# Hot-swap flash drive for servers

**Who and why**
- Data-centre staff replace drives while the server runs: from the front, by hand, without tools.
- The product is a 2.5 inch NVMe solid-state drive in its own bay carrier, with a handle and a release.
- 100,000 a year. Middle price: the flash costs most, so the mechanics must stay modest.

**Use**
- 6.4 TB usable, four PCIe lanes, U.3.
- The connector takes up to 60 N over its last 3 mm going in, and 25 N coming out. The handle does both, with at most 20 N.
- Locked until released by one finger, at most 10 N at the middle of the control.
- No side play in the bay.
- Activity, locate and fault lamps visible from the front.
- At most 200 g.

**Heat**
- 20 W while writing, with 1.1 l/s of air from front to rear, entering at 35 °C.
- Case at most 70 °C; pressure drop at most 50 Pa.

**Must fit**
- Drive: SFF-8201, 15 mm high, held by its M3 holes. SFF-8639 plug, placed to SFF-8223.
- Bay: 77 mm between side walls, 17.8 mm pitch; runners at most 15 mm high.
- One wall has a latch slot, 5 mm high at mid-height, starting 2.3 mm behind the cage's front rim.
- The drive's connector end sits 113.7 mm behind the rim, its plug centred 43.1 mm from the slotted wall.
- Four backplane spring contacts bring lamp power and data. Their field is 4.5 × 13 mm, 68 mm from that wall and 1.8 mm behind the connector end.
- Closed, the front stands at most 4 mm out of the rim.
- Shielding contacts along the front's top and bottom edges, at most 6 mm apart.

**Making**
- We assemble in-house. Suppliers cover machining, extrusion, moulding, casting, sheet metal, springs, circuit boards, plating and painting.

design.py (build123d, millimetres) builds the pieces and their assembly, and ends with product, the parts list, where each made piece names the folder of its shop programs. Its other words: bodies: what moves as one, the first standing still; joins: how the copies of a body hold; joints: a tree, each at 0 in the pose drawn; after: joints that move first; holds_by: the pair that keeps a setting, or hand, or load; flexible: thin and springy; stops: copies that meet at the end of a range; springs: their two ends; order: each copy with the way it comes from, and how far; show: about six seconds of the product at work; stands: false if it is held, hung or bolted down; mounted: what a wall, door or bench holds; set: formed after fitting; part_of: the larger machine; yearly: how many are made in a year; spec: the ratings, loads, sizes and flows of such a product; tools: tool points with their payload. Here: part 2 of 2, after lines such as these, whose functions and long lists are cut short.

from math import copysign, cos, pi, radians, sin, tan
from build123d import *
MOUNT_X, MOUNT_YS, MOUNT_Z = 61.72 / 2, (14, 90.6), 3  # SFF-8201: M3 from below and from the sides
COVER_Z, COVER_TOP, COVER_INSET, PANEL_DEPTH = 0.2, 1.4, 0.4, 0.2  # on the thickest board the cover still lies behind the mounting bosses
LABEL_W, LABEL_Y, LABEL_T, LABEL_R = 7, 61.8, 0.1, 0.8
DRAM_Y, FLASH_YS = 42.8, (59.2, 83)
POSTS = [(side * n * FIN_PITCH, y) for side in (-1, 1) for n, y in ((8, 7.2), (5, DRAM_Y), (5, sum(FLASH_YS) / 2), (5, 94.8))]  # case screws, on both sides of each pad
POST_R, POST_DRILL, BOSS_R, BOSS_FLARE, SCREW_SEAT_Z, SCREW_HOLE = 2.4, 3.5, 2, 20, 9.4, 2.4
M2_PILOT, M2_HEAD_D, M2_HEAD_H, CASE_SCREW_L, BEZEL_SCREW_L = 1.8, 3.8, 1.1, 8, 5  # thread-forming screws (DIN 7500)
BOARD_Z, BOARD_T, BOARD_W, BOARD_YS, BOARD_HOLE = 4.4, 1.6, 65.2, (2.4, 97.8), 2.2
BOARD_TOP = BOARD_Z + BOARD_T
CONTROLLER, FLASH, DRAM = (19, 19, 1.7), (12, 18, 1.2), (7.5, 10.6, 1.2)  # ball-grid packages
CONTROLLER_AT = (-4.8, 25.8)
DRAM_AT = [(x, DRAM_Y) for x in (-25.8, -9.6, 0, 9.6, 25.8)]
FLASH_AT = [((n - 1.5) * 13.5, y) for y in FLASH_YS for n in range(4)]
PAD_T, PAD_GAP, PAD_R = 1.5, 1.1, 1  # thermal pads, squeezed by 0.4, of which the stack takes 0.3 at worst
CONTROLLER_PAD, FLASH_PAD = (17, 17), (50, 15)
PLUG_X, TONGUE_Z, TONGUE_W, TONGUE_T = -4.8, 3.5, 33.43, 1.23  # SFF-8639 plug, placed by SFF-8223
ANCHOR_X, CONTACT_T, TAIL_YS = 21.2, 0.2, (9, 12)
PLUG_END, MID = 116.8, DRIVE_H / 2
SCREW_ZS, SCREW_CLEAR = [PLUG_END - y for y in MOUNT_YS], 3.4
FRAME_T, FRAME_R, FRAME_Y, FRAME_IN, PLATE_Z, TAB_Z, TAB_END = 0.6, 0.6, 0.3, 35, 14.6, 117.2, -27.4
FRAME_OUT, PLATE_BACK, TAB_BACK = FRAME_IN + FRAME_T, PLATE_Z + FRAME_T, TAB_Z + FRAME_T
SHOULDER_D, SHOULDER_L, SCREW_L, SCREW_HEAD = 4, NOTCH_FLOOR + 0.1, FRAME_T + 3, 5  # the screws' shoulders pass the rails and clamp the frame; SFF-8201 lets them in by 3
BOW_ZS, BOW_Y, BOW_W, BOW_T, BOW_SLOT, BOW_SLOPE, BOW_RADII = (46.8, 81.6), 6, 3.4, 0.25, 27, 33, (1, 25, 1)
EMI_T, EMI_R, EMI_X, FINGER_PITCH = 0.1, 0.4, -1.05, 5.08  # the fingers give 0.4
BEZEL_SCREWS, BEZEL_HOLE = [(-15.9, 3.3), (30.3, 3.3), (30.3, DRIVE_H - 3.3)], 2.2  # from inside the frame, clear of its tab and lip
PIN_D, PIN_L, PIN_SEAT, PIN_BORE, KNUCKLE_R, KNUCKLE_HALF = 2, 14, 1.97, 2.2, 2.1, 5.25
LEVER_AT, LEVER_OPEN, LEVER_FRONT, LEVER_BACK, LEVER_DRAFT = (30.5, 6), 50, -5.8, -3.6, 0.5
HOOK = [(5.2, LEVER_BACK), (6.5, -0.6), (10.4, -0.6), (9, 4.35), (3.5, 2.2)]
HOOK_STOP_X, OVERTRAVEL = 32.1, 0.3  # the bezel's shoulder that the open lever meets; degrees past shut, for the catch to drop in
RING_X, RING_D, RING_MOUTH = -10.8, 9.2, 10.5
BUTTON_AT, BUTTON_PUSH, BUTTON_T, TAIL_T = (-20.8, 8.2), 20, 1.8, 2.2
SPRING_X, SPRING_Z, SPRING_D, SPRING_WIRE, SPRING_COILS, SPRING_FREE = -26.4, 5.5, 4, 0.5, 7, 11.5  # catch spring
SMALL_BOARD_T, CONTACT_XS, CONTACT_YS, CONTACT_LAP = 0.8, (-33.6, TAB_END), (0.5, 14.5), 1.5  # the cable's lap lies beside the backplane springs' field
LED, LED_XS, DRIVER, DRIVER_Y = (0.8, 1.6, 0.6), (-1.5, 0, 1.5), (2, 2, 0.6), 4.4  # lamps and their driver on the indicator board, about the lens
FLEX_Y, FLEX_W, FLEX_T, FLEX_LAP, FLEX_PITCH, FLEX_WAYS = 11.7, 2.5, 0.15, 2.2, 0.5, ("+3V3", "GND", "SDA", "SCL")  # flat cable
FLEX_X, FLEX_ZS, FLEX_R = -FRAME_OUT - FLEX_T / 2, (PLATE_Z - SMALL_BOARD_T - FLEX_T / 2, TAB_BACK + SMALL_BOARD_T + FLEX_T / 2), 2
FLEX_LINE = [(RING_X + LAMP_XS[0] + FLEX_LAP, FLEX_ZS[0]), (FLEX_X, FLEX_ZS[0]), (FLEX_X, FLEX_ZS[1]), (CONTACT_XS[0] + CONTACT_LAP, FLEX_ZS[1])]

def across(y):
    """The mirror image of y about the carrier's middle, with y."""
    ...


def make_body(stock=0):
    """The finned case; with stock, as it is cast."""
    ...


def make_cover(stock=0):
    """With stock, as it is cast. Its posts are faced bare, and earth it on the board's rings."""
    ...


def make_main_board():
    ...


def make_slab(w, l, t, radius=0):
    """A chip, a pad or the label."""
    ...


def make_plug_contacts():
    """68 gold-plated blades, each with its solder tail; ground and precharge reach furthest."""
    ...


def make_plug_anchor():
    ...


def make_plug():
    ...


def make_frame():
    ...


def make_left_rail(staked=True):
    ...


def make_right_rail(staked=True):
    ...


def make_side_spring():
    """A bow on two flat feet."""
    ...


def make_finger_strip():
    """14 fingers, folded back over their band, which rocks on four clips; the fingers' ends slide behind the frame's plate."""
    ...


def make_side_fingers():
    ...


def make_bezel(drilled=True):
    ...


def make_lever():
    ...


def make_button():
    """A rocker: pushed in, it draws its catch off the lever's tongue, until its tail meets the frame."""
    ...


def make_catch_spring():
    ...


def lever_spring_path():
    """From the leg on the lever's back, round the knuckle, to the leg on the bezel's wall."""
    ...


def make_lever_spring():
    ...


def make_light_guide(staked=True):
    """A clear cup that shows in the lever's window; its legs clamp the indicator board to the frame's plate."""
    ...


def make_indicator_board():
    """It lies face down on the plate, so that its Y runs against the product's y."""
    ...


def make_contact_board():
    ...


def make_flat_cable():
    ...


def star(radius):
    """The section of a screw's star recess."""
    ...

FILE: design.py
def make_drive_screw():
    """M3 shoulder screw with a low head."""
    tip = -SHOULDER_L - SCREW_L  # at full length it just shows in the hole from below
    with BuildPart() as screw:
        with BuildSketch(Plane.XZ):
            with BuildLine():
                Polyline((0, 0.8), (0, tip), (1.2, tip), (1.5, tip + 0.3), (1.5, -SHOULDER_L), (SHOULDER_D / 2, -SHOULDER_L), (SHOULDER_D / 2, 0), (SCREW_HEAD / 2, 0), (SCREW_HEAD / 2, 0.35))
                TangentArc((0, 0.8), (SCREW_HEAD / 2, 0.35), tangent=(1, 0))
            make_face()
        revolve()
        with BuildSketch(Plane.XY.offset(1)):
            add(star(0.9))
        extrude(amount=-1.2, mode=Mode.SUBTRACT)
    return screw.part

def make_small_screw(length):
    """M2 thread-forming screw with a low head."""
    with BuildPart() as screw:
        with BuildSketch(Plane.XZ) as half:
            Polygon((0, M2_HEAD_H), (0, -length), (0.75, -length), (1, 0.25 - length), (1, 0), (M2_HEAD_D / 2, 0), (M2_HEAD_D / 2, M2_HEAD_H), align=None)
            fillet(half.vertices().group_by(Axis.Y)[-1].sort_by(Axis.X)[-1], 0.5)
        revolve()
        with BuildSketch(Plane.XY.offset(M2_HEAD_H)):
            add(star(0.65))
        extrude(amount=-0.8, mode=Mode.SUBTRACT)
    return screw.part


def make_pin():
    with BuildPart() as pin:
        Cylinder(PIN_D / 2, PIN_L, align=(Align.CENTER, Align.CENTER, Align.MIN))
        chamfer(pin.edges().filter_by(GeomType.CIRCLE), 0.2)
    return pin.part


DRIVE = Location((0, 0, PLUG_END), (-90, 0, 0))
LEVER, BUTTON = (Location((x, MID, z), (90, 0, 0)) for x, z in (LEVER_AT, BUTTON_AT))

if __name__ == "__main__":
    flash, dram, flash_pad, anchor = make_slab(*FLASH), make_slab(*DRAM), make_slab(*FLASH_PAD, PAD_T, PAD_R), make_plug_anchor()
    fingers, bow, pin, drive_screw = make_finger_strip(), make_side_spring(), make_pin(), make_drive_screw()
    case_screw, bezel_screw, lamp = make_small_screw(CASE_SCREW_L), make_small_screw(BEZEL_SCREW_L), make_slab(*LED)

    assembly = Compound(children=[
        Location() * make_frame(),  # Frame-1
        DRIVE * make_body(),  # Drive body-1
        DRIVE * make_cover(),  # Drive cover-1
        DRIVE * Pos(0, LABEL_Y, COVER_Z + PANEL_DEPTH - LABEL_T) * make_slab(LABEL_W, LABEL_W, LABEL_T, LABEL_R),  # Label-1
        DRIVE * Pos(0, 0, BOARD_Z) * make_main_board(),  # Main board-1
        DRIVE * Pos(PLUG_X, 0, 0) * make_plug(),  # Plug-1
        DRIVE * Pos(PLUG_X, 0, 0) * make_plug_contacts(),  # Plug contacts-1
        *[DRIVE * Pos(PLUG_X + x, 0, 0) * anchor for x in (-ANCHOR_X, ANCHOR_X)],  # Plug anchor
        DRIVE * Pos(*CONTROLLER_AT, BOARD_TOP) * make_slab(*CONTROLLER),  # Controller-1
        *[DRIVE * Pos(*at, BOARD_TOP) * flash for at in FLASH_AT],  # Flash chip
        *[DRIVE * Pos(*at, BOARD_TOP) * dram for at in DRAM_AT],  # DRAM chip
        DRIVE * Pos(*CONTROLLER_AT, BOARD_TOP + CONTROLLER[2]) * make_slab(*CONTROLLER_PAD, PAD_T, PAD_R),  # Controller thermal pad-1
        *[DRIVE * Pos(0, y, BOARD_TOP + FLASH[2]) * flash_pad for y in FLASH_YS],  # Flash thermal pad
        *[DRIVE * Pos(*at, SCREW_SEAT_Z) * case_screw for at in POSTS],  # Case screw
        Location() * make_left_rail(),  # Left rail-1
        Location() * make_right_rail(),  # Right rail-1
        *[Plane((-FRAME_OUT - BOW_T / 2, BOW_Y, z), x_dir=(0, 0, 1), z_dir=(0, -1, 0)).location * bow for z in BOW_ZS],  # Side spring
        Location() * make_side_fingers(),  # Side EMI spring-1
        *[Location((EMI_X, y, 0), (0, 0, turn)) * fingers for y, turn in zip(across(0), (0, 180))],  # EMI spring
        *[Location((side * (FRAME_OUT + SHOULDER_L), MOUNT_Z, z), (0, side * 90, 0)) * drive_screw for side in (-1, 1) for z in SCREW_ZS],  # Drive screw
        Location() * make_bezel(),  # Bezel-1
        *[Pos(*at, PLATE_BACK) * bezel_screw for at in BEZEL_SCREWS],  # Bezel screw
        LEVER * make_lever(),  # Lever-1
        LEVER * make_lever_spring(),  # Lever spring-1
        BUTTON * make_button(),  # Release button-1
        Pos(SPRING_X, MID, SPRING_Z) * make_catch_spring(),  # Catch spring-1
        *[place * Pos(0, 0, -PIN_L / 2) * pin for place in (LEVER, BUTTON)],  # Pivot pin
        Pos(RING_X, MID, 0) * make_light_guide(),  # Light guide-1
        Location((RING_X, MID, PLATE_Z), (180, 0, 0)) * make_indicator_board(),  # Indicator board-1
        *[Pos(RING_X + x, MID, PLATE_Z - SMALL_BOARD_T - LED[2]) * lamp for x in LED_XS],  # Lamp
        Pos(RING_X, MID + DRIVER_Y, PLATE_Z - SMALL_BOARD_T - DRIVER[2]) * make_slab(*DRIVER),  # Lamp driver-1
        Pos(sum(CONTACT_XS) / 2, MID, TAB_BACK) * make_contact_board(),  # Contact board-1
        Location() * make_flat_cable(),  # Flat cable-1
    ])


def copies(name, count):
    return [f"{name}-{n + 1}" for n in range(count)]


def small_screw(length, grams):
    return {"bought": f"thread-forming screw M2x{length} (DIN 7500), low star head", "material": "steel", "finish": "zinc steel", "grams": grams,
            "threads": [{"male": True, "d": 2, "pitch": -0.4, "from": [0, 0, 0], "to": [0, 0, -length]}]}


CHIPS = ["Controller-1", *copies("Flash chip", len(FLASH_AT)), *copies("DRAM chip", len(DRAM_AT))]
PADS = ["Controller thermal pad-1", *copies("Flash thermal pad", len(FLASH_YS))]
LAMPS = [*copies("Lamp", len(LED_XS)), "Lamp driver-1"]
PLUG = "SFF-8639 U.3 plug, 68 contacts, right angle, surface mount"
FLEX_L = FilletPolyline(*FLEX_LINE, radius=FLEX_R + FLEX_T / 2).length
LEG_TIPS = [tuple((LEVER * Pos(lever_spring_path()[0] @ end)).position) for end in (0, 1)]

product = {
    "name": "2.5 inch U.3 NVMe solid-state drive in a hot-swap carrier",
    "yearly": 100000,
    "part_of": "server",
    "stands": False,
    "mounted": ["Left rail-1", "Right rail-1"],  # they slide in the server's cage, and the hook holds it there
    "pieces": {
        "Drive body": {"folder": "drive_body", "material": "aluminium A380", "finish": "#3a3a3a paint"},
        "Drive cover": {"folder": "drive_cover", "material": "aluminium A380", "finish": "#3a3a3a paint"},
        "Label": {"folder": "label", "material": "PET", "finish": "white plastic"},
        "Main board": {"folder": "main_board", "material": "FR4", "finish": "green plastic"},
        "Plug": {"bought": PLUG, "material": "LCP", "finish": "#303032 plastic", "grams": 1.6},
        "Plug contacts": {"bought": PLUG, "material": "phosphor bronze", "finish": "gold", "grams": 1},
        "Plug anchor": {"bought": PLUG, "material": "brass C260", "finish": "tin", "grams": 0.09},
        "Controller": {"bought": "NVMe controller, PCIe Gen 4 x4, BGA-529 19 x 19, 7 W", "finish": "black plastic", "grams": 1.6},
        "Flash chip": {"bought": "3D TLC NAND flash 1 TB, BGA-132 12 x 18, 1.1 W", "finish": "black plastic", "grams": 0.5},
        "DRAM chip": {"bought": "DDR4 DRAM 16 Gbit, FBGA-78 7.5 x 10.6, 0.4 W", "finish": "black plastic", "grams": 0.2},
        "Controller thermal pad": {"folder": "controller_pad", "material": "silicone", "finish": "#c9a0d0 rubber"},  # all pads: soft gap filler of 3 W/m K
        "Flash thermal pad": {"folder": "flash_pad", "material": "silicone", "finish": "#c9a0d0 rubber"},
        "Case screw": small_screw(CASE_SCREW_L, 0.25),
        "Frame": {"folder": "frame", "material": "stainless steel 304", "finish": "stainless steel"},
        "Left rail": {"folder": "left_rail", "material": "PC-ABS V0", "finish": "black plastic", "set": True},
        "Right rail": {"folder": "right_rail", "material": "PC-ABS V0", "finish": "black plastic", "set": True},
        "Side spring": {"folder": "side_spring", "material": "stainless spring steel 301", "finish": "stainless steel", "flexible": True},  # all springs are stress-relieved after forming
        "Side EMI spring": {"folder": "side_emi_spring", "material": "stainless spring steel 301", "finish": "stainless steel", "flexible": True},
        "EMI spring": {"folder": "emi_spring", "material": "stainless spring steel 301", "finish": "stainless steel", "flexible": True},
        "Drive screw": {"bought": "low head star shoulder screw M3x3.6, shoulder 4 x 1.2, with nylon locking patch", "material": "steel", "finish": "nickel", "grams": 0.4,
                        "threads": [{"male": True, "d": 3, "pitch": 0.5, "from": [0, 0, -SHOULDER_L], "to": [0, 0, -SHOULDER_L - SCREW_L]}]},
        "Bezel": {"folder": "bezel", "material": "zinc", "finish": "black paint"},
        "Bezel screw": small_screw(BEZEL_SCREW_L, 0.2),
        "Lever": {"folder": "lever", "material": "PBT-GF30 V0", "finish": "black plastic"},
        "Lever spring": {"folder": "lever_spring", "material": "stainless spring steel 301", "finish": "stainless steel"},
        "Release button": {"folder": "release_button", "material": "PC-ABS V0", "finish": "black plastic"},
        "Catch spring": {"folder": "catch_spring", "material": "stainless spring steel 301", "finish": "stainless steel"},
        "Pivot pin": {"bought": "ISO2338 2x14"},
        "Light guide": {"folder": "light_guide", "material": "PC", "finish": "clear", "set": True},
        "Indicator board": {"folder": "indicator_board", "material": "FR4", "finish": "green plastic"},
        "Lamp": {"bought": "LED 0603, one each in green, blue and amber", "finish": "white plastic", "grams": 0.002},
        "Lamp driver": {"bought": "LED driver, 3 outputs, I2C, DFN 2 x 2", "finish": "black plastic", "grams": 0.01},
        "Contact board": {"folder": "contact_board", "material": "FR4", "finish": "white plastic"},
        "Flat cable": {"bought": f"flat flexible cable, 4 ways, 0.5 pitch, {FLEX_L:.0f} long, self-adhesive", "material": "PET", "finish": "black plastic", "grams": 0.1, "flexible": True},
    },
    "bodies": {"frame": ["Frame-1"], "lever": ["Lever-1"], "button": ["Release button-1"]},
    "joins": [
        *[[part, "Main board-1", "solder"] for part in ["Plug contacts-1", *copies("Plug anchor", 2), *CHIPS]],
        *[["Flat cable-1", board, "solder"] for board in ("Indicator board-1", "Contact board-1")],
        *[[part, "Indicator board-1", "solder"] for part in LAMPS],
        *[[part, "Frame-1", "glue"] for part in ("Contact board-1", "Flat cable-1")],  # adhesive film; it also keeps any pull off the cable's joints
        *[[pad, "Drive body-1", "glue"] for pad in PADS],  # self-adhesive on this side
        *[[pin, "Bezel-1", "press"] for pin in copies("Pivot pin", 2)],
        *[[part, "Frame-1", "stake"] for part in ("Left rail-1", "Right rail-1", "Light guide-1")],
        ["Label-1", "Drive cover-1", "glue"],
    ],
    "joints": [
        {"name": "button", "type": "hinge", "on": "frame", "moves": "button", "at": tuple(BUTTON.position), "axis": [0, 1, 0], "range": [0, BUTTON_PUSH]},
        {"name": "lever", "type": "hinge", "on": "frame", "moves": "lever", "at": tuple(LEVER.position), "axis": [0, -1, 0], "range": [-OVERTRAVEL, LEVER_OPEN],
         "after": {"button": BUTTON_PUSH}, "holds_by": ["Release button-1", "Lever-1"]},
    ],
    "stops": [
        {"joint": "button", "at": 0, "between": ["Release button-1", "Bezel-1"]},
        {"joint": "button", "at": BUTTON_PUSH, "between": ["Release button-1", "Frame-1"]},
        {"joint": "lever", "at": -OVERTRAVEL, "between": ["Lever-1", "Bezel-1"]},
        {"joint": "lever", "at": LEVER_OPEN, "between": ["Lever-1", "Bezel-1"]},
    ],
    "springs": [
        {"copy": "Catch spring-1", "from": ["button", [SPRING_X, MID, SPRING_Z]], "to": ["frame", [SPRING_X, MID, PLATE_Z]]},
        {"copy": "Lever spring-1", "from": ["lever", LEG_TIPS[0]], "to": ["frame", LEG_TIPS[1]]},
    ],
    "order": [
        {"group": "drive", "steps": [
            {"group": "board", "steps": [
                {"put": ["Main board-1"]},
                {"put": CHIPS, "from": [0, 1, 0], "travel": 10},
                {"put": ["Plug-1", "Plug contacts-1", *copies("Plug anchor", 2)], "from": [0, -1, 0], "travel": 10}]},
            {"group": "case", "steps": [{"put": ["Drive body-1"]}, {"put": PADS, "from": [0, -1, 0], "travel": 15}]},
            {"put": ["@case"]},
            {"put": ["@board"], "from": [0, -1, 0], "travel": 20},
            {"put": ["Drive cover-1"], "from": [0, -1, 0], "travel": 15},
            {"put": copies("Case screw", len(POSTS)), "from": [0, 1, 0], "travel": 15},
            {"put": ["Label-1"], "from": [0, -1, 0], "travel": 5}]},
        {"group": "front", "steps": [
            {"group": "handle", "steps": [{"put": ["Lever-1"]}, {"put": ["Lever spring-1"], "from": [0, -1, 0], "travel": 8}]},
            {"put": ["Bezel-1"]},
            {"put": ["@handle"], "from": [0, 0, -1], "travel": 15},
            {"put": ["Release button-1"], "path": [[-1.05, 0, 0], [0, 0, 18]]},
            {"put": copies("Pivot pin", 2), "from": [0, 1, 0], "travel": 16},
            {"put": ["Catch spring-1"], "from": [0, 0, 1], "travel": 16}]},
        {"group": "indicator", "steps": [
            {"group": "lamps", "steps": [{"put": ["Indicator board-1"]}, {"put": LAMPS, "from": [0, 0, -1], "travel": 5}]},
            {"put": ["Flat cable-1"]},
            {"put": ["@lamps"], "from": [1, 0, 0], "travel": 20}]},
        {"put": ["Frame-1"]},
        {"put": ["Contact board-1"], "from": [0, 0, 1], "travel": 5},
        {"put": ["@indicator"], "from": [0, 1, 0], "travel": 16},
        {"put": ["Light guide-1"], "from": [0, 0, -1], "travel": 10},
        {"put": ["EMI spring-1"], "from": [0, -1, 0], "travel": 8},
        {"put": ["EMI spring-2"], "from": [0, 1, 0], "travel": 8},
        {"put": ["@front"], "from": [0, 0, -1], "travel": 20},
        {"put": copies("Bezel screw", len(BEZEL_SCREWS)), "from": [0, 0, 1], "travel": 10},
        {"put": [*copies("Side spring", 2), "Side EMI spring-1"], "from": [-1, 0, 0], "travel": 10},
        {"put": ["Left rail-1"], "from": [-1, 0, 0], "travel": 10},
        {"put": ["Right rail-1"], "from": [1, 0, 0], "travel": 12},
        {"put": ["@drive"], "path": [[0, 0, 0.2], [0, 20, 0]]},  # laid in, and slid against the bezel's post
        {"put": ["Drive screw-1", "Drive screw-2"], "from": [-1, 0, 0], "travel": 8},
        {"put": ["Drive screw-3", "Drive screw-4"], "from": [1, 0, 0], "travel": 8},
    ],
    "show": [
        {"light": True, "seconds": 1},
        {"move": {"button": BUTTON_PUSH}, "seconds": 0.6},
        {"move": {"lever": LEVER_OPEN}, "seconds": 1},
        {"move": {"button": 0}, "seconds": 0.6},
        {"move": {"lever": 8}, "seconds": 1.4},
        {"move": {"button": BUTTON_PUSH}, "seconds": 0.3},  # the closing lever's tongue pushes the catch aside
        {"move": {"lever": 0}, "seconds": 0.4},
        {"move": {"button": 0}, "seconds": 0.3},
    ],
    "spec": {
        "mates": [["Drive body-1", "drive 2.5"]],
        "swap": {"pull": [0, 0, -1], "grip": "Lever-1", "release": "button", "tools": False},
        "air": {"in": [0, 0, -1], "watts": 20, "rise": 15, "m_s": 3},
        "loads": [{"on": "Lever-1", "newtons": 60, "way": [0, 0, 1], "at": tuple((LEVER * Pos(HOOK[2][0] - 1.5, HOOK[2][1])).position)}],  # the plug's mating force
        "volts": 12, "watts": 20, "grams": 178, "celsius": [0, 70],  # watts while writing; 25 at peaks
    },
}
